Hi, I need a remote-control humanoid toy robot for a brand that sells online, for children of six and up. It should walk and slide about the room, turn, talk, show expressions on an LED face and react to a hand waved in front of its chest. An infrared handset comes with it, with at least 20 commands, a stop among them. Children will also pose the head, arms and hands themselves. We need 100,000 a year. It's a mid-priced toy, so every piece has to earn its cost, but anything flimsy comes straight back to us.

It stands 275 mm tall; the listing and the carton are set for that. Robot, handset and batteries stay under 600 g for postage. It plays for an hour on one charge, from a single 3.7 V cell (our shipping papers cover only that), and charges from the micro USB lead we already stock. It crosses a metre of hard floor in 6 seconds and doesn't topple when it starts or stops. The usual returns are stripped gears, head wires twisted off and limp arms. So allow for a child shoving it along while it's switched off, 20 N along the floor at each foot, and let the arms hold any pose with a 15 g accessory in the hand. Robot and handset must survive the parcel trip and a fall from a table.

The handset takes two AA cells and is no thicker than 32 mm. No child may reach a battery without a tool, and the door's hardware mustn't come loose when it's open (EN 71 and EN 62115). The maker is a contract toy factory with its own toolroom, moulding presses, printing, welding and hand assembly lines. It buys from the usual suppliers of rubber, castings, sheet metal, turned and headed parts, springs, boards, motors and cells.

## Design

**What a shove does**

The robot will weigh about 400 g, so each foot carries about 2 N. The child is the real load: 20 N along the floor at each foot. With 46 mm between hip and knee, that puts 20 × 46 = 920 N mm on each hip. Gears, hips and links are sized for this, not for driving.

**Walking without lifting a foot**

A robot that really steps must bring its weight over one foot. The feet are 55 mm apart, so that is 27.5 mm sideways, or 0.4 × 9.81 × 27.5 = 108 N mm at a joint. It needs at least two powered joints a leg, and it falls when it is nudged. A cam walker with one motor is cheap but can't steer.

I put one motor and driven wheels in each foot and leave the legs unpowered. Both feet together slide the robot, opposite directions turn it, and one foot driven ahead of the other makes it stride. Each thigh swings 20° either way.

**Keeping the body upright and centred**

A link inside each thigh makes a parallelogram with it, so the body stays level over the soles. A shove can put 20 × 88 / 12.5 = 141 N into the link. It is bowed by 5.3 mm to stay inside the leg, and its ABS section sees about 18 MPa (141 × 5.3 / 53 + 141 / 34).

Two parallelograms alone would let the body run forward or back until both legs met their stops. A centring spring would have to hold 920 N mm at each hip, and the motors would bend it at every step. Instead a seesaw in the hip block has a ball in each thigh, 10 mm ahead of the hip axis: one leg goes forward only as the other goes back. Each ball takes 920 / 10 = 92 N. The acetal rocker is 4 mm thick and tapers from 10.6 mm deep; the worst section, about 13 mm out, sees 92 × 8.3 / 22 = 35 MPa. Windows in the hip block stop the stride.

**The drive in the foot**

With 22 mm wheels, 190 rpm gives 0.22 m/s. A 130-size motor idles at 13,000 rpm on 3.7 V, so I need about 57:1. A worm would do that in one step, but it locks, and the shove would end on its teeth. Four spur stages (three of 28:10, one of 26:10) can be turned from the wheel.

At 0.7 mN m the motor gives 0.7 × 57 × 0.65 = 26 mN m at the axle, or 2.4 N at the tread. A foot's two tyres slip at 1.6 N at most (2 N at a friction of 0.8), before the motor stalls, so there is no slip clutch.

The shove puts 20 × 11 / 6.5 = 34 N on the last mesh. At module 0.5 and a form factor of about 0.28, teeth 2.6 mm wide would see 93 MPa, too much for acetal. At 6 mm they see 40 MPa. The next mesh takes 12 N, and 2.6 mm is enough there.

The three gears between motor and axle run on 2 mm steel pins pressed into the lid. The motor lies across the ankle, on the line of its round boss. The axles are cold-headed steel, because both need steps and we use 200,000 of each.

The drive axle stands 20 mm behind the hip line. With the centre of mass about 115 mm up, the toe rollers lift at 9.81 × 20 / 115 = 1.7 m/s². The controller ramps speed over 0.25 s, which is 0.9 m/s².

**Hips and knees**

The thigh turns on two bearings: a 12 mm journal at the block and a 7 mm nose further out. A washer-head screw tightens against the nose, not the thigh, so the hip stays free. At the knee the shin's cheeks close over a 20 mm tongue, with one screw along the axis.

**Joints that a child poses**

A straight arm asks for 0.025 × 9.81 × 60 + 0.015 × 9.81 × 105 = 30 mN m at the shoulder. Ratchets hold more, but only in steps, and they wear. O-rings squeezed to a fixed gap give friction in any position. In the pads and elbows the screws seat boss on boss, so an overtightened screw doesn't change the squeeze. A spring pin brakes the fingers, and a rubber pad the neck.

No wires run to the arms, so the shoulder swing has no stop to break off. The neck does carry wires, so a half ring on it meets two ribs at 45° either way.

**Head, chest and supply**

The face's LEDs sit behind a dark polycarbonate visor, and the speaker behind slots at the back of the head. A receiver for the handset and a gesture sensor look out through the chest.

Rolling with face and sound should take about 0.52 A. A 500 mAh cell falls short of the hour; 600 mAh gives 69 minutes. The cell lies on foam tape in a holder with 1 mm of room to swell. The main board is screwed to the back of that holder, and one of its three screws stands beside the charging socket to take the plug's push.

**The handset**

The AA cells lie side by side under the key board, which makes 27.6 mm from floor to key tops. Separate caps and switches would mean 44 pieces for 22 keys; one silicone mat with carbon pills does the same. Ribs beside each contact stop a jolted cell before it overbends the spring. The door hooks in at one end, and a washer keeps its screw in it.

**Moulding at 100,000 a year**

At this volume steel tools pay, and the structure is injection moulded. Limbs, head and torso are halves that meet on a plane, so bearings, ribs and bosses all draw one way. Only thigh panels, palms and fingers need slides. Shell walls are 1.6 mm with 1° of draft or more, and the hip and knee bores have about 0.6°. ABS makes the shells and acetal the gears, the gear case and the rocker. Tyres are TPE.

**Wires, assembly and service**

The motor leads run up through shin and thigh and lie in a groove on the hip journal that is open above. They are laid in before the halves close; only at the hip do their plugs pass through a hole, the thigh's 12 mm bore. Each leg is stacked on its outer shin half, and the legs go onto the hip block. Head, arms and legs are then laid into the torso front. The main board follows, its five plugs go in, and the robot is tested before the back closes with three screws. For service the back gives access to the board, and behind it to the cell. The thigh panels can be prised off to reach the hip screws.

**Check against the brief**

- Height 275 mm: about 276 mm with the legs together and 273 mm at full stride, so met to within 2 mm.
- Under 600 g: about 520 g by estimate, handset and cells included; to be weighed.
- One hour on 3.7 V: 69 minutes on paper; to be tested.
- Micro USB charging: the back has the slot, but the socket isn't in the model yet; to be tested with your lead.
- A metre in 6 s: 4.6 s at 190 rpm, plus the ramp; met on paper.
- No toppling: half the limit by estimate, with the arms down. Held straight back with 15 g in one hand, they shift the mass by (2 × 15 + 15) / 4.1 = 11 mm and raise it by about 10 mm, so the rollers lift at about 0.7 m/s². The ramp must grow to about 0.5 s; to be tested.
- 20 N at each foot: gears, rocker and link hold a single shove with the legs together: 40 and 35 MPa against about 65 for acetal, 18 against about 40 for ABS. Fatigue is still to be worked out. At full stride the load on the rocker tilts, and the windows must share it. That is to be tested, and so are the hip block, the pivots and the press fits on the drive axle, which take the same shove.
- Poses with 15 g: 30 mN m needed; the rings' friction is to be measured.
- Head wires: the neck stops limit the twist to 45° either way; their strength is to be tested.
- Parcel and table fall: to be tested.
- Handset: 27.6 mm thick and 22 keys, one of them the stop: met.
- Batteries behind screws, door screw captive: met; certification to be tested.
- Walking: the feet stride but never lift; you have yet to say whether that will do.
- Speech, face and hand sensing: to be tested. The model still lacks the face's LEDs, the main board's parts and the receiver for the handset.
- Cost: not costed.

Two weak spots are my own trade-offs, and both stay open. Play in the leg pivots lets the body rock by an estimated 2.5°, which may feel flimsy; closer fits, or a link set further from the thigh's line, must reduce it. The soles clear the floor by less than 2 mm, so this is a robot for hard floors, not carpet. Is that enough for your customers' rooms?

design.py (build123d, millimetres) builds the pieces and their assembly, and ends with product, the parts list, where each made piece names the folder of its shop programs. Its other words: bodies: what moves as one, the first standing still; joins: how the copies of a body hold; joints: a tree, each at 0 in the pose drawn; holds_by: the pair that keeps a setting, or hand, or load; stops: copies that meet at the end of a range; loops: pins that close a linkage; couples: gears, screws, belts and cables; followers: pushed along until they touch; rolls: how it runs on the floor; cables: drawn only; order: each copy with the way it comes from, and how far; show: about six seconds of the product at work; along: threaded on before the wire is fixed; beside: lies by the product; yearly: how many are made in a year; spec: the ratings, loads, sizes and flows of such a product; turn: leaves its place by turning; drives: what moves each axis; tools: tool points with their payload. Part 1 of 4:

FILE: design.py
"""Robbie: a 275 mm walking and sliding toy robot with an LED face, and its infrared handset.

Every moulding is drawn with its pull along Z; the two halves of a shell meet on Z = 0.
Torso, head, pads and upper arms: X to the robot's left, Y up, Z forward.
Legs, hip block, elbows and forearms: X to the rear, Y up, Z to the robot's left.
"""

import math
from functools import cache

from build123d import *


WALL = 1.6  # shells
RIB = 1.2
DRAFT, FINE_DRAFT = 1, 0.55  # shells, and the bores and seats that must stay true
PLAY = 0.25  # between mouldings that move on each other
FIT, PIN_FIT = 0.15, 0.1  # in the greased pivots of legs and drive: on a moulded journal or an axle, and on a steel pin
GRIP, SHAFT_GRIP = 0.03, 0.06  # a bore is so much under a pressed pin, or an axle before its knurl is raised, and under the motor's shaft
LEAD_IN = 0.5
PEG_PLAY = 0.2  # pegs only locate
RING_CORD, RING_BORE_D = 2, 5  # dry O-rings give the arms' joints their friction
RING_RADIAL, RING_AXIAL = 0.85 * RING_CORD, 1.55  # the room that they are squeezed into
CREASE = 1.2  # how far an edge's blend reaches
SMOOTH = 99  # a line of a net that leaves no edge

# Tapping screws for plastics and their bosses
SCREW_D = 2.3
PILOT_D, PILOT_DEPTH, PIN_DRAFT = 1.9, 7.2, 0.7
CLEAR_D = 2.5
HEAD_ROOM_D = 4.8
PILOT_BOSS_D, SEAT_BOSS_D = 4.4, 7
SPIGOT = 1  # the pilot boss enters the other half so far
SEAT = 2.8  # from the parting to the screw's head
PIN_D, POINT = 2, 0.2  # steel pins and axles' ends, and their chamfers


def slope(degrees):
    return math.tan(math.radians(degrees))


def polar(start, length, degrees):
    return start[0] + length * math.cos(math.radians(degrees)), start[1] + length * math.sin(math.radians(degrees))


def box(x0, x1, y0, y1):
    return [(x0, y0), (x1, y0), (x1, y1), (x0, y1)]


def other(points):
    """The same points on the other side of X = 0."""
    return [(-p[0], *p[1:]) for p in reversed(points)]


def both(half):
    """A whole outline or row from its half at +X."""
    return other([p for p in half if p[0]]) + list(half)


def strip(a, b, width):
    """The outline of a bar from a to b."""
    way = math.degrees(math.atan2(b[1] - a[1], b[0] - a[0]))
    return [polar(p, width / 2, way + turn) for p, turn in ((a, -90), (b, -90), (b, 90), (a, 90))]


def trail(path, width):
    """The outline of a line of that width along a path."""
    points = [Vector(*p) for p in path]
    normals = [(b - a).cross(Vector(0, 0, 1)).normalized() for a, b in zip(points, points[1:])]
    offsets = [(m + n) * (width / 2 / (1 + m.dot(n))) for m, n in zip(normals[:1] + normals, normals + normals[-1:])]
    return [(p.X, p.Y) for p in [p + o for p, o in zip(points, offsets)] + [p - o for p, o in zip(points, offsets)][::-1]]


def grown(outline, by):
    """An outline moved outward, with mitred corners."""
    points = [Vector(p[0], p[1]) for p in outline]
    area = sum(a.cross(b).Z for a, b in zip(points, points[1:] + points[:1]))
    normals = [(b - a).cross(Vector(0, 0, area)).normalized() for a, b in zip(points, points[1:] + points[:1])]
    moved = [p + (m + n) * (by / (1 + m.dot(n))) for p, m, n in zip(points, normals[-1:] + normals, normals)]
    return [(p.X, p.Y) for p in moved]


def loop(outline, z=0, r=0):
    """A closed wire at height z, its corners rounded by r as far as the sides allow."""
    points = [Vector(p[0], p[1], z) for p in outline]
    if not r:
        return Wire.make_polygon(points)
    arcs = []
    for a, p, b in zip(points[-1:] + points, points, points[1:] + points[:1]):
        u, v = (a - p).normalized(), (b - p).normalized()
        half = math.acos(u.dot(v)) / 2
        reach = min(r / math.tan(half), 0.47 * (a - p).length, 0.47 * (b - p).length)
        arcs.append((p + u * reach, p + (u + v).normalized() * (reach * (1 - math.sin(half)) / math.cos(half)), p + v * reach))
    return Wire([e for arc, after in zip(arcs, arcs[1:] + arcs[:1])
                 for e in (Edge.make_three_point_arc(*arc), Edge.make_line(arc[2], after[0]))])


def prism(outline, z0, z1, lean=DRAFT, r=0):
    """A drafted block: the outline at z0, narrowing toward z1 by lean (widening, if that is negative)."""
    return Solid.make_loft([loop(outline, z0, r), loop(grown(outline, -abs(z1 - z0) * slope(lean)), z1, r)], ruled=True)


def rod(at, d, z0, z1, lean=DRAFT):
    """A drafted boss or hole: d across at z0, narrowing toward z1 by lean."""
    high, foot = abs(z1 - z0), Plane((at[0], at[1], z0), x_dir=(1, 0, 0), z_dir=(0, 0, z1 - z0))
    return Solid.make_cone(d / 2, d / 2 - high * slope(lean), high, foot) if lean else Solid.make_cylinder(d / 2, high, foot)


def turned(profile, at=(0, 0), r=0):
    """A profile of (radius, z) revolved about an axis along Z."""
    return Solid.revolve(Plane.XZ * Face(loop(profile, r=r)), 360, Axis.Z).moved(Pos(*at))


def peg(at, d, z0, z1, lean=DRAFT, tip=LEAD_IN):
    """A drafted pin with a chamfered tip."""
    r = d / 2 - (abs(z1 - z0) - tip) * slope(lean)
    return turned([(0, z0), (d / 2, z0), (r, z1 - math.copysign(tip, z1 - z0)), (r - tip, z1), (0, z1)], at)


def lead_in(at, d, z, way, wide=LEAD_IN):
    """The chamfer at the mouth of a hole that begins at z and runs that way along Z."""
    return rod(at, d + 2 * wide + 0.2, z - 0.1 * way, z + (wide + 0.2) * way, 45)


def slimmed(d, length):
    """A finely drafted journal's diameter, so far from its root."""
    return d - 2 * length * slope(FINE_DRAFT)


def lying(profile, at=(0, 0), way=0, side=0):
    """A profile of (distance, radius) revolved about an axis in the parting, which leaves at in the direction way; side keeps one half."""
    face = profile if isinstance(profile, Face) else Face(loop(profile))
    return Solid.revolve(face, 180 if side else 360, Axis((0, 0, 0), (side or 1, 0, 0))).moved(Pos(*at) * Rot(0, 0, way))


def bore(d, start, end):
    return [(start, 0), (start, d / 2), (end, d / 2), (end, 0)]


def skirted(top, leans, floor):
    """A net with a drafted skirt down to the floor. leans: at its first row, last row, first column and last column."""
    columns = [list(c) for c in zip(*top)]
    middle = sum((p for row in top for p in row), Vector()) / (len(top) * len(columns))
    sides = []
    for line, lean in zip((top[0], top[-1], columns[0], columns[-1]), leans):
        normals = [(b - a).cross(Vector(0, 0, 1)).normalized() for a, b in zip(line, line[1:])]
        out = math.copysign(1, sum(n.dot(p - middle) for n, p in zip(normals, line)))
        sides.append([Vector(p.X, p.Y, floor) + (m + n) * (out * (p.Z - floor) * slope(lean) / (1 + m.dot(n)))
                      for p, m, n in zip(line, normals[:1] + normals, normals + normals[-1:])])
    first, last, left, right = sides

    def corner(p, a, b):
        foot = Vector(p.X, p.Y, floor)
        return foot + ((a + b) / 2 - foot) * (1 + 0.2 * (a - b).length / ((a - foot).length + (b - foot).length))

    return [[corner(top[0][0], first[0], left[0]), *first, corner(top[0][-1], first[-1], right[0])],
            *([a, *row, b] for a, row, b in zip(left, top, right)),
            [corner(top[-1][0], last[0], left[-1]), *last, corner(top[-1][-1], last[-1], right[-1])]]


def inset(net, wall):
    """The top of a skirted net, moved in by wall with mitred creases."""
    def moved(i, j):
        p, rim = net[i][j], lambda a, b: a in (0, len(net) - 1) and b in (0, len(net[0]) - 1)
        normals = [(net[i + a][j] - p).cross(net[i][j + b] - p).normalized() for a in (-1, 1) for b in (-1, 1) if not rim(i + a, j + b)]
        normals = [n * math.copysign(1, n.Z) for n in normals]
        shift = sum(normals, Vector()).normalized()
        for _ in range(12):
            shift += sum((n * (1 - n.dot(shift)) for n in normals), Vector()) / len(normals)
        return p - shift * wall

    return [[moved(i, j) for j in range(1, len(net[0]) - 1)] for i in range(1, len(net) - 1)]


def spans(lines, blends):
    """One direction of a net, cut into straight runs and the blends between them."""
    blends, runs = (0, *blends, 0), []
    for i, (a, b) in enumerate(zip(lines, lines[1:])):
        length = sum((p - q).length for p, q in zip(a[1:-1], b[1:-1])) / (len(a) - 2)
        start, end = blends[i] / length, blends[i + 1] / length
        if start + end > 0.85:
            start = start if start < 0.3 else 1 - end if end < 0.3 else 0.5
            end = 1 - start
        runs.append((i + start, i + 1 - end))
    out = []
    for i, (start, end) in enumerate(runs):
        out += [(runs[i - 1][1], i, start)] * bool(blends[i]) + [(start, end)] * (end - start > 1e-6)
    return out


def hull(rows, row_blends, column_blends, leans, side=1, wall=0, floor=None):
    """Half a sculpted body, lofted over rows of (x, y, height) and drafted down to the parting.
    Each row and column is a crease with its blend, or SMOOTH. With wall: the room inside, which reaches past the parting."""
    net = skirted([[Vector(*p) for p in row] for row in rows], leans, 0)
    along, across = spans(net, row_blends), spans(list(zip(*net)), column_blends)
    floor = -(wall > 0) if floor is None else floor
    net = skirted(inset(net, wall), leans, floor)

    def point(s, t):
        i, j = min(int(s), len(net) - 2), min(int(t), len(net[0]) - 2)
        a, b = (net[k][j] + (net[k][j + 1] - net[k][j]) * (t - j) for k in (i, i + 1))
        p = a + (b - a) * (s - i)
        return p.X, p.Y, p.Z * side

    faces = [Face.make_bezier_surface([[point(s, t) for t in v] for s in u]) for u in along for v in across]
    rim = [Edge.make_bezier(*(point(s, t) for t in v)) for s in (0, len(net) - 1) for v in across]
    rim += [Edge.make_bezier(*(point(s, t) for s in u)) for t in (0, len(net[0]) - 1) for u in along]
    return Solid(Shell([*faces, Face(Wire.combine(rim)[0])]))


def relief(body, outlines, rise, side=1, bevel=1):
    """Plates that stand on a body by rise, with bevelled edges; with a negative rise, the recesses to take from it."""
    blocks, reach = [], 1.8
    for outline in outlines:
        heights = [max(side * p.Z for p, _ in body.find_intersection_points(Axis((x, y, 0), (0, 0, side)))) + rise / 2 for x, y in outline]
        low, high = (grown(outline, math.copysign(bevel, rise) * k) for k in (1, -1))
        rings = [(low, [min(heights) - 2 * reach] * len(low)), (low, [h - reach for h in heights]), (high, [h + reach for h in heights]),
                 (high, [max(heights) + 3 * reach] * len(low))]
        blocks.append(Solid.make_loft([Wire.make_polygon([(*p, side * h) for p, h in zip(*ring)]) for ring in rings], ruled=True))
    shifted = body.moved(Pos(0, 0, side * rise))
    return [s for block in blocks for s in (block & shifted if rise > 0 else block - shifted).solids()]


def cored(rooms, ribs=()):
    """What the core takes out of a shell: its rooms, less the ribs and bosses that stand in them."""
    room = rooms[0].fuse(*rooms[1:]) if rooms[1:] else rooms[0]
    return room.cut(*ribs) if ribs else room


def post(at, d, side, top=-2):
    """A boss that grows from the shell's wall and ends at top, measured from the parting."""
    return rod(at, d, side * top, side * 40, -PIN_DRAFT)


def web(outline, side, top=-2):
    return prism(outline, side * top, side * 40, -0.6)


def pilot(at, side, top=-SPIGOT, depth=PILOT_DEPTH):
    return rod(at, PILOT_D, side * (top - 0.5), side * (top + depth), PIN_DRAFT)


def spigot(at, side):
    return peg(at, PILOT_BOSS_D - 0.1, side * 0.5, -side * SPIGOT, 3, 0.3)


def screw_way(at, side):
    """The well that a screw drops into, its seat, and the socket for the other half's spigot."""
    socket = PILOT_BOSS_D / 2 + 0.1
    profile = [(0, -1), (socket, -1), (socket, SPIGOT), (CLEAR_D / 2, SPIGOT), (CLEAR_D / 2, SEAT), (HEAD_ROOM_D / 2, SEAT),
               (HEAD_ROOM_D / 2 + 0.4, 40), (0, 40)]
    return turned([(r, side * z) for r, z in profile], at)


def bar(path, sizes, upright=()):
    """A finger-like bar along a path, with ten sides; sizes: width and thickness at each point; upright: the sections that stand along Z."""
    points, sections = [Vector(*p) for p in path], []
    ways = [(b - a).normalized() for a, b in zip(points, points[1:])]
    for p, m, n, (wide, thick) in zip(points, ways[:1] + ways, ways + ways[-1:], sizes):
        up = (m + n).cross(Vector(0, 0, 1)).cross(m + n).normalized()
        u, v = (m + n).cross(up).normalized() * (wide / 2), up * (thick / (m + n).length)
        v = Vector(0, 0, v.length / up.Z) if len(sections) in upright else v
        flank, corner = 1 - min(1.2 / wide, 0.2), 1 - min(3 / wide, 0.55)
        half = [u, u * flank + v * 0.65, u * corner + v, u * -corner + v, u * -flank + v * 0.65]
        sections.append(Wire.make_polygon([p + q for q in half] + [p - q for q in half]))
    return Solid.make_loft(sections, ruled=True)


# ---------------------------------------------------------------- Head; origin between the ears
HEAD_TILT = 10  # the seam and the neck lean forward
HEAD_LOW = -29.4  # its flat underside
HEAD_FACE = [(32, 7), (26, 21.5), (9.5, 31), (-8.5, 31), (-22, 24.6), (HEAD_LOW, 14)]  # side outline: height, depth
HEAD_NAPE = [(27.6, 13), (22.5, 24), (9, 32), (-8.5, 32), (-23, 23.5), (HEAD_LOW, 12)]
HEAD_HALF = 23.4
CREST = [[(0, 28, 26), (15, 28, 26), (19.8, 29.3, 26), (24.4, 25.3, 22)],
         [(0, 12.5, 27.5), (15, 12.5, 27.5), (20.8, 12.5, 26.5), (24.4, 12.5, 21)]]
EAR = [(20, 22.6), (29.3, 20.3), (32, 15.6), (32.3, 12)]  # distance from the middle, radius
EAR_ROOM = [(19, 21.1), (28.3, 18.9), (30.4, 15), (30.6, 12)]
EAR_DISC_D, EAR_FLANGE_D = 27, 29.4
EAR_SEAT = 28.9  # the rib behind the disc
HEAD_SCREWS = both([(20.8, 17.8)])
VISOR_HALF, VISOR_TILT = 17.3, 15
VISOR_T, VISOR_FEET, VISOR_FOOT_D = 1.4, both([(9.5, -17.8), (9.5, 19)]), 2.4
MASK_T, MASK_Z, MASK_WINDOW = 1, 19.4, box(-14.5, 14.5, -15, 10.5)
VENTS = [(9, 14.3, -3.8), (6.5, 14, -9.8), (3.2, 12.8, -15.4)]  # from, to, height
VENT_W = 3
FACE_BOARD_Z, BOARD_T = 16.5, 1.2
FACE_SCREWS = both([(21, 0)])
FACE_BOARD = both([(15, -20), (17.5, -17.5), (17.5, -5), (23.8, -3), (23.8, 3), (17.5, 5), (17.5, 19), (15, 21.5)])
SPEAKER_AT, SPEAKER_Z = (0, -5), -22
NECK_D, NECK_BORE_D, NECK_FLANGE_D = 14, 10.4, 19
NECK_FLANGE = (34.9, 36.5)  # below the ears
NECK_LUG, NECK_LUG_R, NECK_TURN = (35.6, 38.6), 14, 45  # a half ring on the back half, whose ends meet two ribs in the chest


@cache
def head_drum(side, wall=0):
    outline, face, fall = (HEAD_FACE, 20.3, 0.87) if side > 0 else (HEAD_NAPE, 17.5, 0.82)
    rows = [both([(0, y, z + 0.3), (face, y, z), (HEAD_HALF, y * (0.9 if y == HEAD_LOW else fall), z * fall)]) for y, z in outline]
    return hull(rows, (5, SMOOTH, SMOOTH, SMOOTH, SMOOTH, 2), (CREASE, CREASE, SMOOTH, CREASE, CREASE), (3, 1, 1.5, 1.5), side, wall)


def head_crest(wall=0):
    return hull([both(row) for row in CREST], (CREASE, CREASE), (CREASE, CREASE, 2, SMOOTH, 2, CREASE, CREASE), (7.5, 3, 1, 1), -1, wall)


def ears(profile, side=0):
    return [lying([(profile[0][0], 0), *profile, (profile[-1][0], 0)], way=way, side=side) for way in (0, 180)]


def neck(side):
    (near, far), (top, under), flange, inner = NECK_FLANGE, NECK_LUG, NECK_FLANGE_D / 2, NECK_BORE_D / 2 - 1
    end = ([(far - 0.2, flange), (far, inner), (far, 0)] if side > 0
           else [(top - 0.1, flange + 0.1), (top, NECK_LUG_R), (under - 0.2, NECK_LUG_R), (under, inner), (under, 0)])
    return lying([(28.5, 0), (28.5, NECK_D / 2), (near - 0.1, NECK_D / 2), (near, flange), *end], way=-90, side=side)


def head_openings():
    return [lying(bore(NECK_BORE_D, 26, 40), way=-90), *(lying(bore(EAR_DISC_D + 0.3, 29.5, 35), way=way) for way in (0, 180))]


def ear_ribs(side):
    return [web(box(x, x + RIB, -7, 7), side) for x in (EAR_SEAT - RIB - 0.2, 0.2 - EAR_SEAT)]


@cache
def make_head_front():
    window = Solid.make_loft([loop(box(-wide, wide, -high, high), z, 6)
                              for wide, high, z in ((VISOR_HALF - 0.3, 24.8, 12), (VISOR_HALF + 0.3, 35.5, 34))], ruled=True)
    bosses = [post(p, PILOT_BOSS_D, 1) for p in HEAD_SCREWS] + [post(p, PILOT_BOSS_D, 1, FACE_BOARD_Z) for p in FACE_SCREWS]
    with BuildPart() as shell:
        add([head_drum(1), *ears(EAR, 1), neck(1)])
        add(cored([head_drum(1, WALL), *ears(EAR_ROOM)], bosses + [rib & prism(box(-40, 40, -9, 9), -3, 23, 0) for rib in ear_ribs(1)]),
            mode=Mode.SUBTRACT)
        add([spigot(p, 1) for p in HEAD_SCREWS])
        add([window.moved(Rot(-VISOR_TILT, 0, 0)), *head_openings()], mode=Mode.SUBTRACT)
        add([pilot(p, 1) for p in HEAD_SCREWS] + [pilot(p, 1, FACE_BOARD_Z, 5.6) for p in FACE_SCREWS], mode=Mode.SUBTRACT)
    return shell.part


@cache
def make_head_back():
    drum = head_drum(-1)
    cradle = rod(SPEAKER_AT, SPEAKER_D + 3, SPEAKER_Z + 1.8, -40, -1).cut(rod(SPEAKER_AT, SPEAKER_D + 0.5, SPEAKER_Z + 2, SPEAKER_Z, 2),
                                                                          rod(SPEAKER_AT, SPEAKER_D - 3.6, SPEAKER_Z + 1, -41),
                                                                          prism(box(-20, 20, -17.7, -1.2), -15, -42))
    slots = [box(a, b, y - VENT_W / 2, y + VENT_W / 2) for a, b, y in VENTS]
    with BuildPart() as shell:
        add([drum, head_crest(), *ears(EAR, -1), neck(-1)])
        add(relief(drum, [both([(12.6, 11.5), (8, -1), (3, -13.5)])], 1.3, -1, 1.4))
        add(relief(drum.moved(Pos(0, 0, -1.3)), [both([(4.8, 7.5), (5.2, 4.5), (2.6, 1.5), (1.4, -4)])], -0.6, -1, 0.5), mode=Mode.SUBTRACT)
        add(cored([head_drum(-1, WALL), head_crest(WALL), *ears(EAR_ROOM)], [post(p, SEAT_BOSS_D, -1) for p in HEAD_SCREWS] + [cradle]
                  + ear_ribs(-1)), mode=Mode.SUBTRACT)
        add([*head_openings(), *(screw_way(p, -1) for p in HEAD_SCREWS)], mode=Mode.SUBTRACT)
        add([prism(outline, -33, -19, 1, VENT_W / 2) for slot in slots for outline in (slot, other(slot))], mode=Mode.SUBTRACT)
    return shell.part


@cache
def make_visor():
    """Lies behind the frame; four feet stand on the face board, which holds it there."""
    feet = [post(p, VISOR_FOOT_D, 1, FACE_BOARD_Z) for p in VISOR_FEET]
    edge = VISOR_HALF + 1.1
    with BuildPart() as visor:
        add(head_drum(1, WALL + 0.1) & prism(box(-edge, edge, -23.4, 36), 7.5, 35, 1.5))
        add(cored([head_drum(1, WALL + 0.1 + VISOR_T)], feet), mode=Mode.SUBTRACT)
    return visor.part


@cache
def make_face_mask():
    """Hides the head's inside from the visor. Its sleeves sit on the visor's feet and stand on the face board"""
    depth, edge = WALL + VISOR_T + 0.35, VISOR_HALF + 0.7
    sleeves = [post(p, VISOR_FOOT_D + 2, 1, FACE_BOARD_Z) for p in VISOR_FEET]
    with BuildPart() as mask:
        add(head_drum(1, depth) & prism(box(-edge, edge, -22.8, 36), 7.5, MASK_Z + MASK_T, 1.5))
        add(cored([head_drum(1, depth + MASK_T) & prism(box(-30, 30, -40, 40), 0, MASK_Z)], sleeves), mode=Mode.SUBTRACT)
        add([prism(MASK_WINDOW, MASK_Z - 0.2, MASK_Z + 2, -3, 3), *(post(p, VISOR_FOOT_D + 0.2, 1, FACE_BOARD_Z - 1) for p in VISOR_FEET)],
            mode=Mode.SUBTRACT)
    return mask.part


@cache
def make_ear_disc():
    """Dished; its flange is trapped between the head's rim and a rib. Z = 0 is the back of the flange."""
    r, flange = EAR_DISC_D / 2, EAR_FLANGE_D / 2
    with BuildPart() as disc:
        with BuildSketch(Plane.XZ):
            with BuildLine():
                Polyline((0, 0), (flange, 0), (flange - 0.1, 1.3), (r, 1.3), (r - 0.1, 3.2), (r - 0.6, 3.7), (r - 1.3, 3.7))
                TangentArc((2, 1.4), (r - 1.3, 3.7), tangent=(1, 0))
                Polyline((2, 1.4), (0, 1.4), (0, 0))
            make_face()
        revolve(axis=Axis.Z)
    return disc.part


# ---------------------------------------------------------------- Torso; Y is the height over the floor with the legs together
FLANK = [(29.2, 210.3, 8), (30.3, 206, 12.5), (33, 197, 16), (35.4, 189, 16), (37.2, 183, 13), (35.8, 175, 11), (32.6, 166, 9.5),
         (26, 157.5, 8.5)]
CHEST = [[(0, 210.5, 16), (12, 210.7, 15), (21, 211, 12.5)], [(0, 205, 22), (11, 205, 21.5), (20, 206.5, 18.5)],
         [(0, 196, 26), (13, 196, 25.5), (23, 197, 21.5)], [(0, 184, 27.6), (14, 184, 27), (25.5, 191, 22.3)],
         [(0, 172.5, 26.3), (14, 173.5, 25), (27.7, 186, 22)], [(0, 169.5, 23.3), (16, 169, 21.8), (30, 178, 17.5)],
         [(0, 162, 23), (14, 162, 21.2), (26.5, 165, 16)], [(0, 157, 22.5), (12, 157, 20.6), (21, 157.5, 15.5)]]
BACK = [[(0, 219, 19.5), (11, 219, 19), (19, 218, 15.5)], [(0, 207, 24), (12, 207, 23.5), (22, 208, 20)],
        [(0, 197, 26), (13, 197, 25.5), (26.5, 197, 22)], [(0, 185, 27), (14, 185, 26.5), (28.5, 187, 22.3)],
        [(0, 174.5, 26.5), (15, 174.5, 26), (28, 176, 21.5)], [(0, 165, 23), (14, 165, 22.5), (25, 169, 18.8)],
        [(0, 160.5, 22.6), (13, 160.5, 21.4), (23, 163, 17)], [(0, 156.5, 22.3), (12, 156.5, 20.6), (21, 157.5, 15.5)]]
WAIST, WAIST_SPAN = [(0, 21.3), (12, 19.3), (20.5, 14), (24, 7)], (166.5, 148.5)  # section: width, depth
BELT, BELT_SPAN = [(0, 22.2), (12, 21), (22, 16), (26.7, 7.5)], (152.3, 148)
PELVIS = [[(0, 149.4, 23), (10, 149.4, 22.4), (17.9, 149.4, 16.6)], [(0, 141, 23.4), (10, 141, 22.6), (17.9, 141, 17.2)],
          [(0, 128, 21.6), (10, 128, 21), (17.9, 128.5, 16.2)], [(0, 122.5, 15), (9, 123, 14.5), (16.3, 124.5, 11)],
          [(0, 119.8, 6.5), (7.5, 120.3, 6.2), (13.5, 122, 5)]]
BUCKLE = [[(0, 156.1, 22.9), (6, 156.1, 22.6), (9.5, 156.1, 21.4)], [(0, 146.5, 24.3), (8, 146.5, 23.8), (15.8, 146.5, 20)]]
TRIM = both([(5.2, 157.3), (8.6, 164.6), (12.8, 165), (16, 163.3), (13.2, 158.6), (22, 157.2), (32, 157.2), (32, 152.7), (13, 152.7),
             (10, 156), (4.4, 156), (2.9, 150)])
TRIM_T, TRIM_PEGS = 1.2, both([(11.8, 161.8)])
NECK_Y = 213.5
NECK_WALL = (210.9, 212.5)  # the back's top wall, sunk in the collar
SHOULDER, SHOULDER_RISE = (33.4, 198), 17
JOURNAL_D, JOURNAL_CORE_D, JOURNAL_FLANGE_D = 12, 5, 17.2  # the shoulder's
NECK_PAD_D, NECK_PAD_T, NECK_PAD_AT, NECK_PAD_SEAT = 8, 2.2, (0, 205.4), 9.9  # brakes the neck's flange, pressed in by 0.7
TORSO_SCREWS = [*both([(19.5, 206.3)]), (0, 142.5)]
SENSOR_Y, SENSOR_PITCH, SENSOR_D, SENSOR_BORE_D = 184.2, 10.6, (7.6, 6.4), (5.4, 4)  # the middle one, the outer ones
WINDOW = both([(3.8, 198.2), (3.1, 191.6)])
BEZEL_SEAT, WINDOW_SEAT = 23.6, 22
BUTTON_AT, BUTTON_R, BUTTON_SEAT = (0, 164.6), 4.5, 21.6
BUTTON_FLANGE_T, BUTTON_PLAY = 1.1, 0.4  # its free travel, before it meets the switch
SENSOR_BOARD_Z, SENSOR_SCREWS = 15.8, [(-10, 172), (10, 196)]
SENSOR_BOARD = both([(7, 160), (8.5, 165), (14, 168.5), (14, 200.5)])
CELL_SIZE, CELL_AT, CELL_Z = (41.5, 30, 5), (0, 180), 7.5  # lithium polymer cell 503040
CELL_PAD, CELL_PAD_R, CELL_PAD_T = (34, 26), 2, 1  # under the pouch, clear of its protection board
CELL_ROOM, CELL_TAPE = 1, 4.5  # the pouch may swell so far; the taped end
HOLDER_Z, HOLDER_FLOOR = CELL_Z + CELL_ROOM, CELL_Z - CELL_SIZE[2] - CELL_PAD_T  # the cell holder's rim and floor
HOLDER_SCREWS, CELL_LEADS_X = both([(26, CELL_AT[1])]), 18.4
MAIN_BOARD_Z = -15.6  # its rear face, which carries all its parts
MAIN_SCREWS = [*both([(19.8, 180)]), (16.9, 193)]  # the third takes the push of the charging plug
MAIN_EDGES = (167, 199.5)
MAIN_BOARD = both([(17, MAIN_EDGES[0]), (26.5, 175), (26.5, MAIN_EDGES[1])])
USB_AT, USB_SLOT, LAMP_AT = (21.8, 194.3), (3.4, 8.4), (21.8, 186.5)  # upright micro USB B socket; its mouth is flush with the back
LOOP_ENDS, LOOP_SEAT, LOOP_HIGH = both([(14.5, 200.3)]), 22.8, 11
LOOP_WALL = 1.4  # under its screws


@cache
def chest(side, wall=0):
    rows = [both([*row, flank]) for row, flank in zip(CHEST if side > 0 else BACK, FLANK)]
    creases = ((CREASE, 2, SMOOTH, SMOOTH, CREASE, CREASE, SMOOTH, CREASE) if side > 0
               else (CREASE, 4, SMOOTH, SMOOTH, CREASE, 2, SMOOTH, CREASE))
    return hull(rows, creases, (2, CREASE, 5, SMOOTH, 5, CREASE, 2), (HEAD_TILT if side > 0 else 3, 2, 2, 2), side, wall)


@cache
def band(section, span, side, wall=0):
    rows = [both([(x, y, z) for x, z in section]) for y in span]
    return hull(rows, (0.6, 0.6), (2, 3, 4, SMOOTH, 4, 3, 2), (1, 1, 3, 3), side, wall)


def waist(side, wall=0):
    return band(tuple(WAIST), WAIST_SPAN, side, wall)


@cache
def pelvis(side, wall=0):
    rows = [both([(x, y, z + (side < 0) * 2 * (x > 15 and y < 145)) for x, y, z in row]) for row in PELVIS]
    return hull(rows, (CREASE, SMOOTH, 3, SMOOTH, 3), (CREASE, 2, SMOOTH, 2, CREASE), (2, 6, 2, 2), side, wall)


def trim_bed(depth):
    """The waist's surface, sunk by depth and carried on above and below the trim."""
    return band(tuple(WAIST), (175, 140), 1, depth)


def on_shoulder(hand, u, v=0):
    """A place on the left (1) or right (-1) shoulder: u out along its axis, v up."""
    x, y = polar(polar(SHOULDER, u, SHOULDER_RISE), v, SHOULDER_RISE + 90)
    return hand * x, y


def shoulder_ribs(side):
    return [web([on_shoulder(hand, u, v) for u, v in box(-4.1, -1, -11, 12.5)], side) for hand in (1, -1)]


def shoulder_bores():
    """Stepped: the journal, the friction ring and room for the flange. The arm has no stop to break off, and swings all round."""
    journal, ring, flange = JOURNAL_D / 2 + 0.15, JOURNAL_D / 2 + RING_RADIAL, JOURNAL_FLANGE_D / 2 + 0.4
    profile = [(-8, 0), (-8, flange), (-4.4, flange), (-4.4, ring), (-1.5, ring), (-1.45, journal), (3, journal), (3, 0)]
    return [lying(profile, on_shoulder(hand, 0), 90 - hand * (90 - SHOULDER_RISE)) for hand in (1, -1)]


NECK_FRAME = Pos(0, NECK_Y, 0) * Rot(HEAD_TILT, 0, 0)
HEAD_FRAME = NECK_FRAME * Pos(0, 0.6 - HEAD_LOW, 0)


def torso_openings(side):
    """For neck, shoulders and hip block."""
    outline = grown(HIP_BLOCK, 0.1)
    (front, low), (_, high) = outline[0], outline[-1]
    hips = [prism(box(hand * 19 - 10, hand * 19 + 10, low, high), -front, -1, -1.2) if side > 0
            else prism(outline, hand * 9, hand * 30, 0, 2).moved(Rot(0, 90, 0)) for hand in (1, -1)]
    return [lying(bore(NECK_D + PLAY, -3, 9), way=-90).moved(NECK_FRAME), *shoulder_bores(), *hips]


def torso_rooms(side):
    return [chest(side, WALL), waist(side, WALL), pelvis(side, WALL), prism(box(-15.5, 15.5, 145, 154), -side * 2, side * 13, 3)]


def sensor_outline(play, z0, z1):
    middle, outer = SENSOR_D
    rings = [rod((x * SENSOR_PITCH, SENSOR_Y), (outer if x else middle) + 2 * play, z0, z1) for x in (-1, 0, 1)]
    return [*rings, prism(box(-SENSOR_PITCH, SENSOR_PITCH, SENSOR_Y - 0.6 - play, SENSOR_Y + 0.6 + play), z0, z1 - 0.6)]


def hexagon(at, r):
    return [polar(at, r, 60 * k) for k in range(6)]


def neck_stops():
    """Two ribs whose ends lie square to the neck's lug where it meets them."""
    near, far = (polar((0, 0), r, NECK_TURN) for r in (NECK_FLANGE_D / 2 + 0.8, NECK_LUG_R - 0.4))
    rib = [near, far, (far[0] + 0.3, 30), (near[0] - 0.3, 30)]
    return [prism(outline, -2, NECK_LUG[1] + HEAD_LOW - 0.6, 0).moved(NECK_FRAME * Rot(90, 0, 0)) for outline in (rib, other(rib))]


@cache
def make_torso_front():
    body, reach = chest(1), CELL_SIZE[1] / 2 + 1.8
    pad_seat = post(NECK_PAD_AT, NECK_PAD_D + 0.4, 1, NECK_PAD_SEAT) + web(box(-3.4, 3.4, NECK_PAD_AT[1], 215), 1, NECK_PAD_SEAT)
    pad_seat -= rod(NECK_PAD_AT, NECK_PAD_D - 2.4, 5, 30)  # hollow, so that the pad gives
    seam = [(16.5, 163.4), (23, 166), (30.5, 169), (30.2, 170), (22.7, 167), (16.2, 164.4)]
    ribs = [*(post(p, PILOT_BOSS_D, 1) for p in TORSO_SCREWS), *(post(p, PILOT_BOSS_D, 1, SENSOR_BOARD_Z) for p in SENSOR_SCREWS),
            *(post(p, PILOT_BOSS_D, 1, HOLDER_Z) for p in HOLDER_SCREWS), *shoulder_ribs(1), pad_seat, *neck_stops(),
            web(box(-15, 15, 178.5, 190.6), 1, BEZEL_SEAT), web(box(-5.6, 5.6, 190, 200), 1, WINDOW_SEAT),
            web(box(-5.3, 5.3, 199, 205.6), 1) - chest(1, WALL + 0.5),
            prism(both([(17.4, 166.6), (17.4, 158.6), (33, 158.6), (33, 149.3)]), -2, 30, -1) - trim_bed(TRIM_T + 1.4)]
    for hand in (1, -1):  # under the cell holder's rim, and over the neck's flange
        ribs += [web(box(hand * 16.5 - 0.5, hand * 16.5 + 0.5, CELL_AT[1] - reach, CELL_AT[1] + reach), 1, HOLDER_Z),
                 prism(box(hand * 8.2 - 0.5, hand * 8.2 + 0.5, -4.7, 2), -3, 30, -FINE_DRAFT).moved(NECK_FRAME)]
    with BuildPart() as shell:
        add([body, waist(1), band(tuple(BELT), BELT_SPAN, 1), pelvis(1),
             hull([both(row) for row in BUCKLE], (0.6, 0.6), (0.6, 2, SMOOTH, 2, 0.6), (1, 1, 3, 3))])
        add(relief(body, [both([(4.8, 170.3), (8, 164.7), (4.6, 158.4)])], 0.7, bevel=0.7))
        add(relief(pelvis(1), [both([(7.5, 145.3), (11, 143), (9.3, 140)])], 1.1, bevel=0.7)
            + relief(pelvis(1), [both([(9.5, 138.6), (12, 133.3), (5.2, 129.6), (4.4, 125.4)])], 0.6, bevel=0.7))
        add(prism(box(-3.6, 3.6, 145.6, 148.2), 22.5, 24.8, 10, 1.1))
        add(relief(body, [both([(6.5, 206), (6, 199), (5.3, 190.5), (6.2, 186.5), (6.2, 181.5), (4, 177), (4.2, 173.6)])], -0.6),
            mode=Mode.SUBTRACT)
        add(relief(body.moved(Pos(0, 0, -0.6)), [both([(4.6, 204.8), (3.8, 199.8)])], -0.4, bevel=0.5), mode=Mode.SUBTRACT)
        add(relief(body, [seam, other(seam)], -0.5, bevel=0.2), mode=Mode.SUBTRACT)
        add(cored(torso_rooms(1), ribs), mode=Mode.SUBTRACT)
        add(prism(grown(TRIM, 0.15), -1, 30, -0.6) - trim_bed(TRIM_T), mode=Mode.SUBTRACT)
        add([spigot(p, 1) for p in TORSO_SCREWS] + [spigot(p, 1).moved(Pos(0, 0, HOLDER_Z)) for p in HOLDER_SCREWS])
        add([*torso_openings(1), prism(grown(WINDOW, 0.2), WINDOW_SEAT - 1, 30, r=0.6), rod(BUTTON_AT, 11.6, 15, BUTTON_SEAT),
             prism(hexagon(BUTTON_AT, BUTTON_R + PLAY + 0.1), 20, 30, r=0.6)], mode=Mode.SUBTRACT)
        add(sensor_outline(0.15, BEZEL_SEAT - 1, 30), mode=Mode.SUBTRACT)
        add([pilot(p, 1) for p in TORSO_SCREWS] + [pilot(p, 1, SENSOR_BOARD_Z, 5.6) for p in SENSOR_SCREWS]
            + [pilot(p, 1, HOLDER_Z - SPIGOT) for p in HOLDER_SCREWS] + [rod(p, 2.4 + PEG_PLAY, 12, 25, 0) for p in TRIM_PEGS],
            mode=Mode.SUBTRACT)
    return shell.part


@cache
def make_torso_back():
    body, (under, over) = chest(-1), NECK_WALL
    pad = [(12.3, 162.4), (21.5, 163.6), (21, 159.6), (13.5, 158.4)]
    field = both([(9.7, 178.8), (17, 188), (12.5, 194.5)])
    gills = [strip((14.2 - 2.4 * k, 187.2 + 1.7 * k), (9.4 - 2.4 * k, 181 + 1.7 * k), 1.6) for k in range(3)]
    seam = trail([(9.4, 164.6), (19.6, 165), (25, 169.5), (28.6, 175), (29.6, 183), (27.4, 196), (24, 205)], 0.9)
    feet = [box(x - 3.5, x + 3.5, y - 3.4, y + 3.7) for x, y in LOOP_ENDS]
    above_neck = Solid.make_box(80, 20, 80).moved(NECK_FRAME * Pos(-40, 0, -40))
    collar = prism(both([(24.3, 10), (21.5, -7.5), (16.5, -14.3), (9.5, -17.5)]), 0, -10, 0,
                   4).moved(Pos(0, over, 0) * Rot(90 + DRAFT, 0, 0))
    ribs = [*(post(p, SEAT_BOSS_D, -1) for p in TORSO_SCREWS), *(web(grown(foot, 1.3), -1, LOOP_SEAT - LOOP_WALL) for foot in feet),
            *shoulder_ribs(-1), web(box(-35, 35, under, 225), -1)]
    with BuildPart() as shell:
        add([body - above_neck - collar, waist(-1), band(tuple(BELT), BELT_SPAN, -1), pelvis(-1)])
        add(relief(body, [pad, other(pad)], 0.9, -1, 0.7))
        add(relief(pelvis(-1), [both([(8.4, 141.6), (12.4, 147.6), (16, 147.6), (9, 135.8)]), both([(5, 132), (7, 126.5)])], 0.9, -1, 0.7))
        add(relief(band(tuple(BELT), (158, 144), -1), [both([(9, 154), (11.2, 151.4), (8, 147.8)])], 1.1, -1, 0.6))
        add(relief(body, [both([(4.8, 173), (8, 164), (5.5, 158.6)])], -0.7, -1), mode=Mode.SUBTRACT)
        add(relief(body, [field], -0.3, -1, 0.8) + relief(body, [seam, other(seam)], -0.5, -1, 0.2), mode=Mode.SUBTRACT)
        add(relief(body, gills + [other(gill) for gill in gills], -0.7, -1, 0.65), mode=Mode.SUBTRACT)
        add(cored(torso_rooms(-1), ribs), mode=Mode.SUBTRACT)
        add([*torso_openings(-1), *(screw_way(p, -1) for p in TORSO_SCREWS)], mode=Mode.SUBTRACT)
        add([prism(foot, -LOOP_SEAT, -30, -4, 1) for foot in feet] + [rod(p, CLEAR_D, -15, -30, 0) for p in LOOP_ENDS], mode=Mode.SUBTRACT)
        (x, y), (wide, long) = USB_AT, USB_SLOT
        slot = grown(box(x - wide / 2, x + wide / 2, y - long / 2, y + long / 2), -0.3)  # flared inward, to find the socket
        add([prism(slot, -25.5, -19.5, -8, 0.8), rod(LAMP_AT, 1.5, -19, -30, 0)], mode=Mode.SUBTRACT)
    return shell.part


@cache
def make_cell_holder():
    """A cup that shuts the cell in against the chest's ribs, and carries the main board behind it"""
    (long, wide, _), (_, y), (ear_x, _), board = CELL_SIZE, CELL_AT, HOLDER_SCREWS[1], MAIN_BOARD_Z + BOARD_T
    room, back, low = box(-long / 2 - 0.4, long / 2 + 0.4, y - wide / 2 - 0.4, y + wide / 2 + 0.4), HOLDER_FLOOR - RIB, y - wide / 2
    with BuildPart() as holder:
        add(prism(grown(room, RIB + 0.15), HOLDER_Z, back, r=2))
        add(prism(box(-ear_x - 3.6, ear_x + 3.6, y - 3.6, y + 3.6), HOLDER_Z, HOLDER_Z - SEAT, 3, 3.3))
        add([rod(p, PILOT_BOSS_D + 0.4, back + 0.1, board, PIN_DRAFT) for p in MAIN_SCREWS])
        add(prism(room, HOLDER_FLOOR, HOLDER_Z + 1, -1, 0.8), mode=Mode.SUBTRACT)
        add(prism(box(CELL_LEADS_X - 1.9, CELL_LEADS_X + 1.9, low - 3, low + 1), HOLDER_FLOOR + 1.5, HOLDER_Z + 1, -2), mode=Mode.SUBTRACT)
        add([screw_way(p, -1).moved(Pos(0, 0, HOLDER_Z)) for p in HOLDER_SCREWS] + [pilot(p, 1, board, 5.6) for p in MAIN_SCREWS],
            mode=Mode.SUBTRACT)
    return holder.part


@cache
def make_waist_trim():
    with BuildPart() as trim:
        add(trim_bed(0) & prism(TRIM, 0.3, 30, 0.1))
        add(cored([trim_bed(TRIM_T - 0.03)], [rod(p, 2.4, 16.2, 25, 0) for p in TRIM_PEGS]), mode=Mode.SUBTRACT)
        add([rod(p, 2.4, 16.2, 18.6, 0) for p in TRIM_PEGS])
    return trim.part


@cache
def make_sensor_bezel():
    """Three hoods, for two infrared emitters and the receiver between them."""
    with BuildPart() as bezel:
        add(prism(box(-14.6, 14.6, SENSOR_Y - 5, SENSOR_Y + 5), BEZEL_SEAT, BEZEL_SEAT - RIB, 3, 3))
        add(sensor_outline(0, BEZEL_SEAT, 27.5))
        for x in (-1, 0, 1):
            at, d = (x * SENSOR_PITCH, SENSOR_Y), SENSOR_BORE_D[abs(x)]
            add([rod(at, d, 28, 20, -1), lead_in(at, d + 0.2, BEZEL_SEAT - RIB, 1)], mode=Mode.SUBTRACT)
    return bezel.part


@cache
def make_chest_window():
    with BuildPart() as window:
        add(prism(grown(WINDOW, 1.4), WINDOW_SEAT, WINDOW_SEAT - RIB, 3, 1))
        add(prism(WINDOW, WINDOW_SEAT, 26, 1, 0.5))
        add(prism(grown(WINDOW, -1.3), WINDOW_SEAT - 2, 24.8, 1, 0.5), mode=Mode.SUBTRACT)
    return window.part


@cache
def make_power_button():
    """Z = 0 is the front of its flange."""
    with BuildPart() as button:
        add(rod((0, 0), 11, 0, -BUTTON_FLANGE_T, 3))
        add(prism(hexagon((0, 0), BUTTON_R), 0, 2.6, r=0.5))
        add(prism(grown(hexagon((0, 0), BUTTON_R), -2.6 * slope(DRAFT)), 2.6, 3.2, 50, 0.5))
    return button.part


@cache
def make_back_loop():
    """Z = 0 is where its two feet stand in the back."""
    x, half = LOOP_ENDS[1][0], 3
    rows = [both([(0, y + 2.6, LOOP_HIGH + 0.6 - drop), (x - 3, y + 0.5, LOOP_HIGH - drop),
                  (x + 2.4, y * 0.8 - 0.3, LOOP_HIGH - 4.5 - drop)]) for y, drop in ((half - 0.3, 1.3), (0, -0.5), (0.3 - half, 1.3))]
    arch = prism(both([(x - 2.4, -8), (x - 3.8, LOOP_HIGH - 4.6), (5, LOOP_HIGH - 3.8)]), -8, 8, 0, 3).moved(Rot(90, 0, 0))
    with BuildPart() as strap:
        add(hull(rows, (1.5, SMOOTH, 1.5), (2, SMOOTH, SMOOTH, SMOOTH, 2), (2, 2, 5, 5)))
        add([arch, *(pilot((s * x, 0), 1, 0, 5.2) for s in (1, -1))], mode=Mode.SUBTRACT)
    return strap.part


@cache
def make_cell_pad():
    """Foam tape, sticky on both sides"""
    with BuildPart() as pad:
        with BuildSketch():
            RectangleRounded(*CELL_PAD, CELL_PAD_R)
        extrude(amount=CELL_PAD_T)
    return pad.part


# ---------------------------------------------------------------- Legs; Y is the height over the floor with the legs together
LEG_X = 27.5  # the seam of each leg from the robot's middle
HIP, KNEE, ANKLE = (0, 134), (0, 88), (8, 33)
THIGH_LENGTH = HIP[1] - KNEE[1]
STEP = 20  # each thigh swings so far either way
LINK_TOP = (12.5, 131.5)
LINK_LOW = (LINK_TOP[0], LINK_TOP[1] - THIGH_LENGTH)
LINK_HALF, LINK_EYE_D = 3, 9
LINK_SHANK, LINK_PIN_D, LINK_PIN_LONG = (-9, -1.6), 3, 16  # the shank's edges, from the line of the eyes
HIP_BLOCK = [(-14.1, 126.9), (0, 126.6), (14, 127.8), (16.4, 130), (16.4, 134.5), (11, 139.6), (0, 141.4), (-14.1, 141.1)]
HIP_BLOCK_HALF, HIP_END_WALL = 18.8, 2.6
HIP_JOURNAL_D, HIP_CORE_D, HIP_NOSE_D, HIP_WASHER_D, LINK_STUB_D = 12, 5.6, 7, 10, 6
HIP_CONE, HIP_STEP, HIP_END = 25, 30.5, 35  # the journal's taper, its shoulder and its tip, from the robot's middle
HIP_GROOVE, HIP_GROOVE_END = box(-1.2, 1.2, 138.5, 146), 12  # open above, so that the motor's leads are laid in
HIP_PEGS, HIP_SCREWS, HIP_EAR_T = [(7, 134.5), (-4.6, 129.4)], both([(2.9, 124.2)]), 4.4
ROCKER_AT, ROCKER_REACH, ROCKER_BALL_D, TRUNNION_D = (-10, HIP[1]), 21.3, 4.8, 4
ROCKER_DEEP, ROCKER_NECK_D, ROCKER_T, ROCKER_WINDOW = 10.6, 4.1, 4, 5.51  # the window's ends stop the stride
# Rows: height at the front and at the rear, front, rear, half width
THIGH_OUTER = [(144.8, 144.8, -8, 8, 7), (140, 140, -16.5, 14.5, 8), (120, 120, -20, 16, 11.3), (95, 101, -21, 13.3, 14.5),
               (88, 95.5, -18.5, 12.6, 14.5)]
THIGH_INNER = [(144.8, 144.8, -8, 8, 7.8), (140, 140, -16.5, 14.5, 8), (120, 120, -20, 16, 8), (117, 117, -20.1, 15.6, 13.8),
               (108, 110, -20.5, 14.6, 16.6), (95, 101, -21, 13.3, 17), (88, 95.5, -18.5, 12.6, 17)]
TONGUE, TONGUE_HALF = [(-12.6, 99), (-12.6, 83.5), (-5, 77.5), (5, 80), (9, 86), (9, 99)], 10
THIGH_SCREWS, PANEL_PEG, PEG_D = [(-8.5, 121), (-9, 107)], (3, 123), 3
HOOKS, HOOK_Y, HOOK_CATCH = [(-10.6, -1), (4.5, 1)], 114, 6.7  # the panel's two hooks: each one's face, and the way it looks
HOOK_W, HOOK_T, HOOK_BARB = 3.6, 1.1, 0.5

PANEL = [(142.3, -7, 4), (137.5, -11.5, 10), (120, -14.3, 9.5), (105, -15.3, 6.3), (98.5, -10.5, 1.5)]  # height, front, rear
PANEL_RISE = 3
KNEE_D, KNEE_OUT, ANKLE_D, ANKLE_OUT = 18, {1: 17, -1: 18.5}, 26, {1: 25.3, -1: 23.6}
# Rows: height, front, the calf's crease, rear, half width
SHIN = [(80.2, -17, 6, 16, 13.2), (76.5, -22, 8, 19.5, 14.8), (65, -21.5, 14, 26, 16.4), (55, -18.6, 19, 29, 17.8),
        (44, -19, 22.5, 30.5, 19.4), (34.5, -18.5, 25.5, 30.3, 20.8), (25, -12, 22, 26, 19.4)]
FOOT = [[(-39, 2, 14), (-34, 2, 19), (-20, 2, 21.3), (5, 2, 21.9), (31.3, 2, 20.8), (35, 2, 14)],
        [(-41, 9, 16.5), (-35.5, 9, 21.4), (-21, 9, 22.7), (5, 9, 22.8), (33, 9, 22.2), (36.5, 9, 15)],
        [(-38.8, 18, 15.5), (-33.5, 18, 20.5), (-20, 18, 22.4), (5, 18, 22.7), (32.5, 18, 22), (36, 18, 15)],
        [(-31, 27, 13), (-26, 27, 17.8), (-15, 27, 20.5), (5, 27, 21.6), (30.5, 27, 20.7), (33.8, 27, 14.5)],
        [(-22.5, 35, 10.5), (-18, 35, 15.5), (-10, 35, 18), (5, 33, 19.5), (27.5, 31, 18.7), (31, 31, 13.5)]]
BUMPERS = [[(-48, -4), (-48, 26), (-30, 26), (-18.5, 21), (-14, 14.5), (-9, -4)], [(17, -4), (20, 4.5), (24.5, 10.5), (44, 13.5), (44, -4)]]
BUMPER_RISE = 0.7  # of toe cap and heel bumper
INSTEP = [[(-29.5, 28.5, 8.5), (-10, 28.5, 11.5)], [(-24.5, 39.5, 8), (-10, 39.5, 10.5)], [(-20.5, 43.3, 7.3), (-10, 43.3, 9.8)]]
CALF_TAB = [[(10, 87.8, 10.8), (18.6, 89.6, 9.8)], [(7, 72, 11.6), (19.2, 71.5, 10.6)]]
SHIN_SCREWS = [(-37.6, 11.5), (-14, 47.6), (26.5, 28), KNEE]
AXLE, WHEEL_D, WHEEL_SPAN = (20, 11), 22, (14.8, 19.2)
IDLER_AXLE, IDLER_D, IDLER_SPAN = (-26.3, 7), 14, (9, 13)
SOLE_Y, SOLE_T = 3.75, 1.4
SOLE_HALF, SOLE_KEY = 17, (-9.8, -8.2)  # where its grooves begin, and the rib in each that locates it
DRIVE_MOUNTS, MOUNT_HALF, MOUNT_PEG_D = [(-10.8, 22), (9, 48)], 14, 2.8
MOTOR_Z, MOTOR_CAN, MOTOR_LONG = 8.5, 25, 26.5  # its front, and from there to its end cap and over its rear bearing
MOTOR_STOPS = [(-4.5, 5.4), (4.5, -5.4)]  # on the end cap; between them, bearing and shaft have room to 28.7 from the front


def hip_journal(side):
    """Filleted at its root; it tapers to the shoulder, and so finds the thigh's bore."""
    root, length = HIP_BLOCK_HALF, HIP_CONE - HIP_BLOCK_HALF
    profile = [(0, root - 1), (HIP_JOURNAL_D / 2 + 0.45, root - 1), (HIP_JOURNAL_D / 2 + 0.4, root + 0.05), (HIP_JOURNAL_D / 2, root + 0.45),
               (slimmed(HIP_JOURNAL_D, length) / 2, HIP_CONE), (HIP_NOSE_D / 2 + 1.2, HIP_STEP), (0, HIP_STEP)]
    return turned([(r, side * z) for r, z in profile], HIP)


@cache
def make_hip_block(side):
    """Carries a thigh on its journal, a link on the stub behind it, and the rocker in its seam. A web stands under each side of the journal."""
    half, shoulder, stub_end = side * HIP_BLOCK_HALF, side * (LEG_X - LINK_HALF - PLAY), side * (LEG_X + LINK_HALF)
    (x, y), room, (u, v), (ear_x, ear_y) = ROCKER_AT, ROCKER_T / 2 + 0.75, LINK_TOP, HIP_SCREWS[1]
    ribs = [*(post(p, 4.2, side) for p in HIP_PEGS), *(web(box(at, at + RIB, 120, 145), side) for at in (x + room, 5)),
            web(grown(HIP_GROOVE, RIB), side, HIP_GROOVE_END - RIB)]
    with BuildPart() as block:
        add(prism(HIP_BLOCK, 0, half, FINE_DRAFT, 2))
        add([prism(box(at, at + 1.6, 139.2, 143), 0, side * 16.4, FINE_DRAFT) for at in (-8, 6)])  # held between the pelvis' walls
        add(prism(box(-ear_x - 2.3, ear_x + 2.3, ear_y - 2.3, ear_y + 5.4), 0, HIP_EAR_T if side > 0 else -6.2, r=2.2))
        add([hip_journal(side), peg(HIP, HIP_NOSE_D, side * HIP_STEP, side * HIP_END, FINE_DRAFT)])
        add([rod(LINK_TOP, LINK_STUB_D + 1.2, half - side, shoulder), peg(LINK_TOP, LINK_STUB_D, shoulder, stub_end, FINE_DRAFT, 0.8),
             prism([(u - 3, v + 1), (u + 3, v + 1), (u + 0.7, v + 6), (u - 1.1, v + 6)], half - side, shoulder, r=0.8)])
        add(cored([prism(grown(HIP_BLOCK, -1.3), -side, half - side * HIP_END_WALL, FINE_DRAFT, 1),
                   rod(HIP, HIP_CORE_D, side * 14, side * HIP_CONE, 2), rod(LINK_TOP, 2.4, side * 15, stub_end - side * 2, 1.5)], ribs),
            mode=Mode.SUBTRACT)
        add(prism(HIP_GROOVE, side * HIP_GROOVE_END, side * HIP_END, -FINE_DRAFT), mode=Mode.SUBTRACT)
        add(prism(box(x - room + 0.3, x + room - 0.3, y - ROCKER_WINDOW, y + ROCKER_WINDOW), half - side * (HIP_END_WALL + 1), half + side,
                  r=1.2), mode=Mode.SUBTRACT)
        add(prism(box(-16, 16, 137.6, 146), -side, side * 4.1), mode=Mode.SUBTRACT)
        add([lying(bore(TRUNNION_D + FIT, -6, 4.5), ROCKER_AT), pilot(HIP, -side, -HIP_END, 8.5)], mode=Mode.SUBTRACT)
        if side > 0:
            add([peg(p, 2.2, 1, -2.5, tip=0.4) for p in HIP_PEGS])
            add([rod(p, CLEAR_D, 0, HIP_EAR_T + 1, -PIN_DRAFT) for p in HIP_SCREWS], mode=Mode.SUBTRACT)
        else:
            add([*(rod(p, 2.2 + PEG_PLAY, 1, -2.9) for p in HIP_PEGS), *(pilot(p, -1, 0) for p in HIP_SCREWS)], mode=Mode.SUBTRACT)
    return block.part


def make_hip_block_left():
    return make_hip_block(1)


def make_hip_block_right():
    return make_hip_block(-1)


def rocked(stride):
    return math.degrees(math.asin(-ROCKER_AT[0] * slope(stride) / ROCKER_REACH))


@cache
def make_rocker():
    """A seesaw with a ball in each thigh: as one leg goes forward the other goes back, and the torso stays between the feet"""
    r, neck = ROCKER_BALL_D / 2, ROCKER_NECK_D / 2
    root = (ROCKER_REACH - math.sqrt(r * r - neck * neck), neck)
    with BuildPart() as rocker:
        with BuildSketch():
            with BuildLine():
                Polyline((0, 0), (0, ROCKER_DEEP / 2), root)
                ThreePointArc(root, (ROCKER_REACH, r), (ROCKER_REACH + r, 0))
                Line((ROCKER_REACH + r, 0), (0, 0))
            make_face()
            mirror(about=Plane.YZ)
        revolve(axis=Axis.X)
        for side in (1, -1):
            add(prism(box(-30, 30, -6, 6), side * ROCKER_T / 2, side * 6, 0), mode=Mode.SUBTRACT)
            add([rod((0, 0), TRUNNION_D + 1.4, side, side * (ROCKER_T / 2 + 0.55)), rod((0, 0), TRUNNION_D, side * 2.5, side * 4.1)])
            add(rod((0, 0), 1.3, 0, side * 5, -1), mode=Mode.SUBTRACT)
    return rocker.part


@cache
def thigh_body(side, wall=0):
    rows = [[(x, y0 + (y1 - y0) * (x - front) / (rear - front), z)
             for x, z in ((front + (h - 3) * slope(5), h - 3), (front + 4.2, h), (rear - 3.8, h), (rear - (h - 3) * slope(3), h - 3))]
            for y0, y1, front, rear, h in (THIGH_OUTER if side > 0 else THIGH_INNER)]
    creases = (2, 3, SMOOTH, 2, CREASE) if side > 0 else (2, 3, 0.8, 0.8, 2, 2, CREASE)
    return hull(rows, creases, (CREASE,) * 4, (3, 2, 5, 3), side, wall)


def thigh_half(side, ribs):
    """Its tongue turns between the shin's cheeks; the link shows through a slot at each end."""
    scoop, slot = KNEE_D + 2 * PLAY + 0.2, side * (LINK_HALF + PLAY)
    rooms = [thigh_body(side, WALL), prism(grown(TONGUE, -WALL), -side, side * (TONGUE_HALF - WALL), r=3.4)]
    journal = (PILOT_BOSS_D if side > 0 else SEAT_BOSS_D) + 0.15 + FIT  # the shin's boss, where the bearing begins
    with BuildPart() as half:
        add([thigh_body(side) - rod(KNEE, scoop, side * (TONGUE_HALF - 0.2), side * 20, -8), prism(TONGUE, 0, side * TONGUE_HALF, r=5)])
        add(cored(rooms, [*ribs, rod(KNEE, scoop + 2 * WALL, side * (TONGUE_HALF - WALL - 0.2), side * 20, -8),
                          post(KNEE, journal + 2.6, side, 6)]), mode=Mode.SUBTRACT)
        add([rod(KNEE, journal, side * 5, side * 12, -0.6), lead_in(KNEE, journal + 0.1, side * TONGUE_HALF, -side),
             prism([(-6, 70), (22, 70), (22, 101), (5, 101), (5, 84.5), (-6, 84.5)], -side, slot)], mode=Mode.SUBTRACT)
        add(prism([(6.8, 120.5), (23, 120.5), (23, 147), (13.2, 147), (6.8, 138.4)], -side, slot), mode=Mode.SUBTRACT)
    return half.part


def thigh_flank(y):
    """How far the outer half stands from the seam, under the panel."""
    (y0, *_, h0), (y1, *_, h1) = THIGH_OUTER[1], THIGH_OUTER[3]
    return h0 + (h1 - h0) * (y - y0) / (y1 - y0)


def by_hook(hook, inner, outer, half):
    """An outline that reaches from behind a hook's face to before it."""
    x, way = hook
    return box(*sorted((x - way * inner, x + way * outer)), HOOK_Y - half, HOOK_Y + half)


@cache
def make_thigh_outer_left():
    washer_seat, behind, half_w = HIP_END - LEG_X - 0.2, HOOK_T + HOOK_BARB + 0.2, (HOOK_W + PEG_PLAY) / 2
    thrust = HIP_STEP - LEG_X + 0.2
    ribs = [*(post(p, SEAT_BOSS_D, 1) for p in THIGH_SCREWS), post(PANEL_PEG, PEG_D + 2.6, 1, thigh_flank(PANEL_PEG[1]) - 2.8),
            post(HIP, HIP_WASHER_D + 2.6, 1, thrust), *(web(by_hook(hook, behind + 1.8, 1.9, half_w + 2), 1, HOOK_CATCH) for hook in HOOKS)]
    with BuildPart() as half:
        add(thigh_half(1, ribs))
        add([*(screw_way(p, 1) for p in THIGH_SCREWS), rod(PANEL_PEG, PEG_D + PEG_PLAY, 5, 20, 0)], mode=Mode.SUBTRACT)
        add([prism(by_hook(hook, behind, 0.05, half_w), HOOK_CATCH, 14, -7) for hook in HOOKS], mode=Mode.SUBTRACT)
        add([rod(HIP, HIP_NOSE_D + FIT, thrust - 0.2, 20, FINE_DRAFT), lead_in(HIP, HIP_NOSE_D + FIT, thrust, 1, 0.4),
             rod(HIP, HIP_WASHER_D + 0.6, washer_seat, 20, -1)], mode=Mode.SUBTRACT)
    return half.part


@cache
def make_thigh_inner_left():
    (x, y), r, cheek = ROCKER_AT, (ROCKER_BALL_D + FIT) / 2 - 0.02, -THIGH_INNER[1][-1]
    fork, journal = box(x - r - 0.8, x + r + 0.1, y - r, y + r), slimmed(HIP_JOURNAL_D, LEG_X - 4 - HIP_BLOCK_HALF) + FIT
    with BuildPart() as half:
        add(thigh_half(-1, [*(post(p, PILOT_BOSS_D, -1) for p in THIGH_SCREWS), web(box(-20, -6.2, y - r - WALL, y + r + WALL), -1, 4.6),
                            post(HIP, HIP_JOURNAL_D + 3, -1, 4.8)]))
        add([spigot(p, -1) for p in THIGH_SCREWS])
        add([lead_in(HIP, journal + 0.1, cheek, 1, 0.4), prism(grown(fork, 0.7), cheek - 0.2, cheek + 0.7, 45, 1)], mode=Mode.SUBTRACT)
        add([rod(HIP, journal, -4, -12, -FINE_DRAFT), prism(fork, -4, -12, -0.6, 1),
             prism([(6.6, 123.2), (22, 123.2), (22, 146), (12.9, 146), (7.2, 138.4)], 1, -12), *(pilot(p, -1) for p in THIGH_SCREWS)],
            mode=Mode.SUBTRACT)
    return half.part


def along_hook(hook, profile, width):
    """A profile of (distance before the hook's face, height), drawn across the hook."""
    x, way = hook
    return Solid.extrude(Face(Wire.make_polygon([(x + way * u, HOOK_Y - width / 2, z) for u, z in profile])), (0, width, 0))


def hook_notches(reach=2):
    """What lies above each barb. Its 60 degree flank lets the panel be prised off, with about 40 N."""
    top, foot = thigh_flank(HOOK_Y + HOOK_W) - 0.1, HOOK_CATCH - HOOK_BARB * slope(30)
    profile = [(0, HOOK_CATCH), (HOOK_BARB, foot), (reach, foot - 0.01 * reach), (reach, top), (0, top - 0.01 * reach)]
    return [along_hook(hook, profile, HOOK_W + 1) for hook in HOOKS]
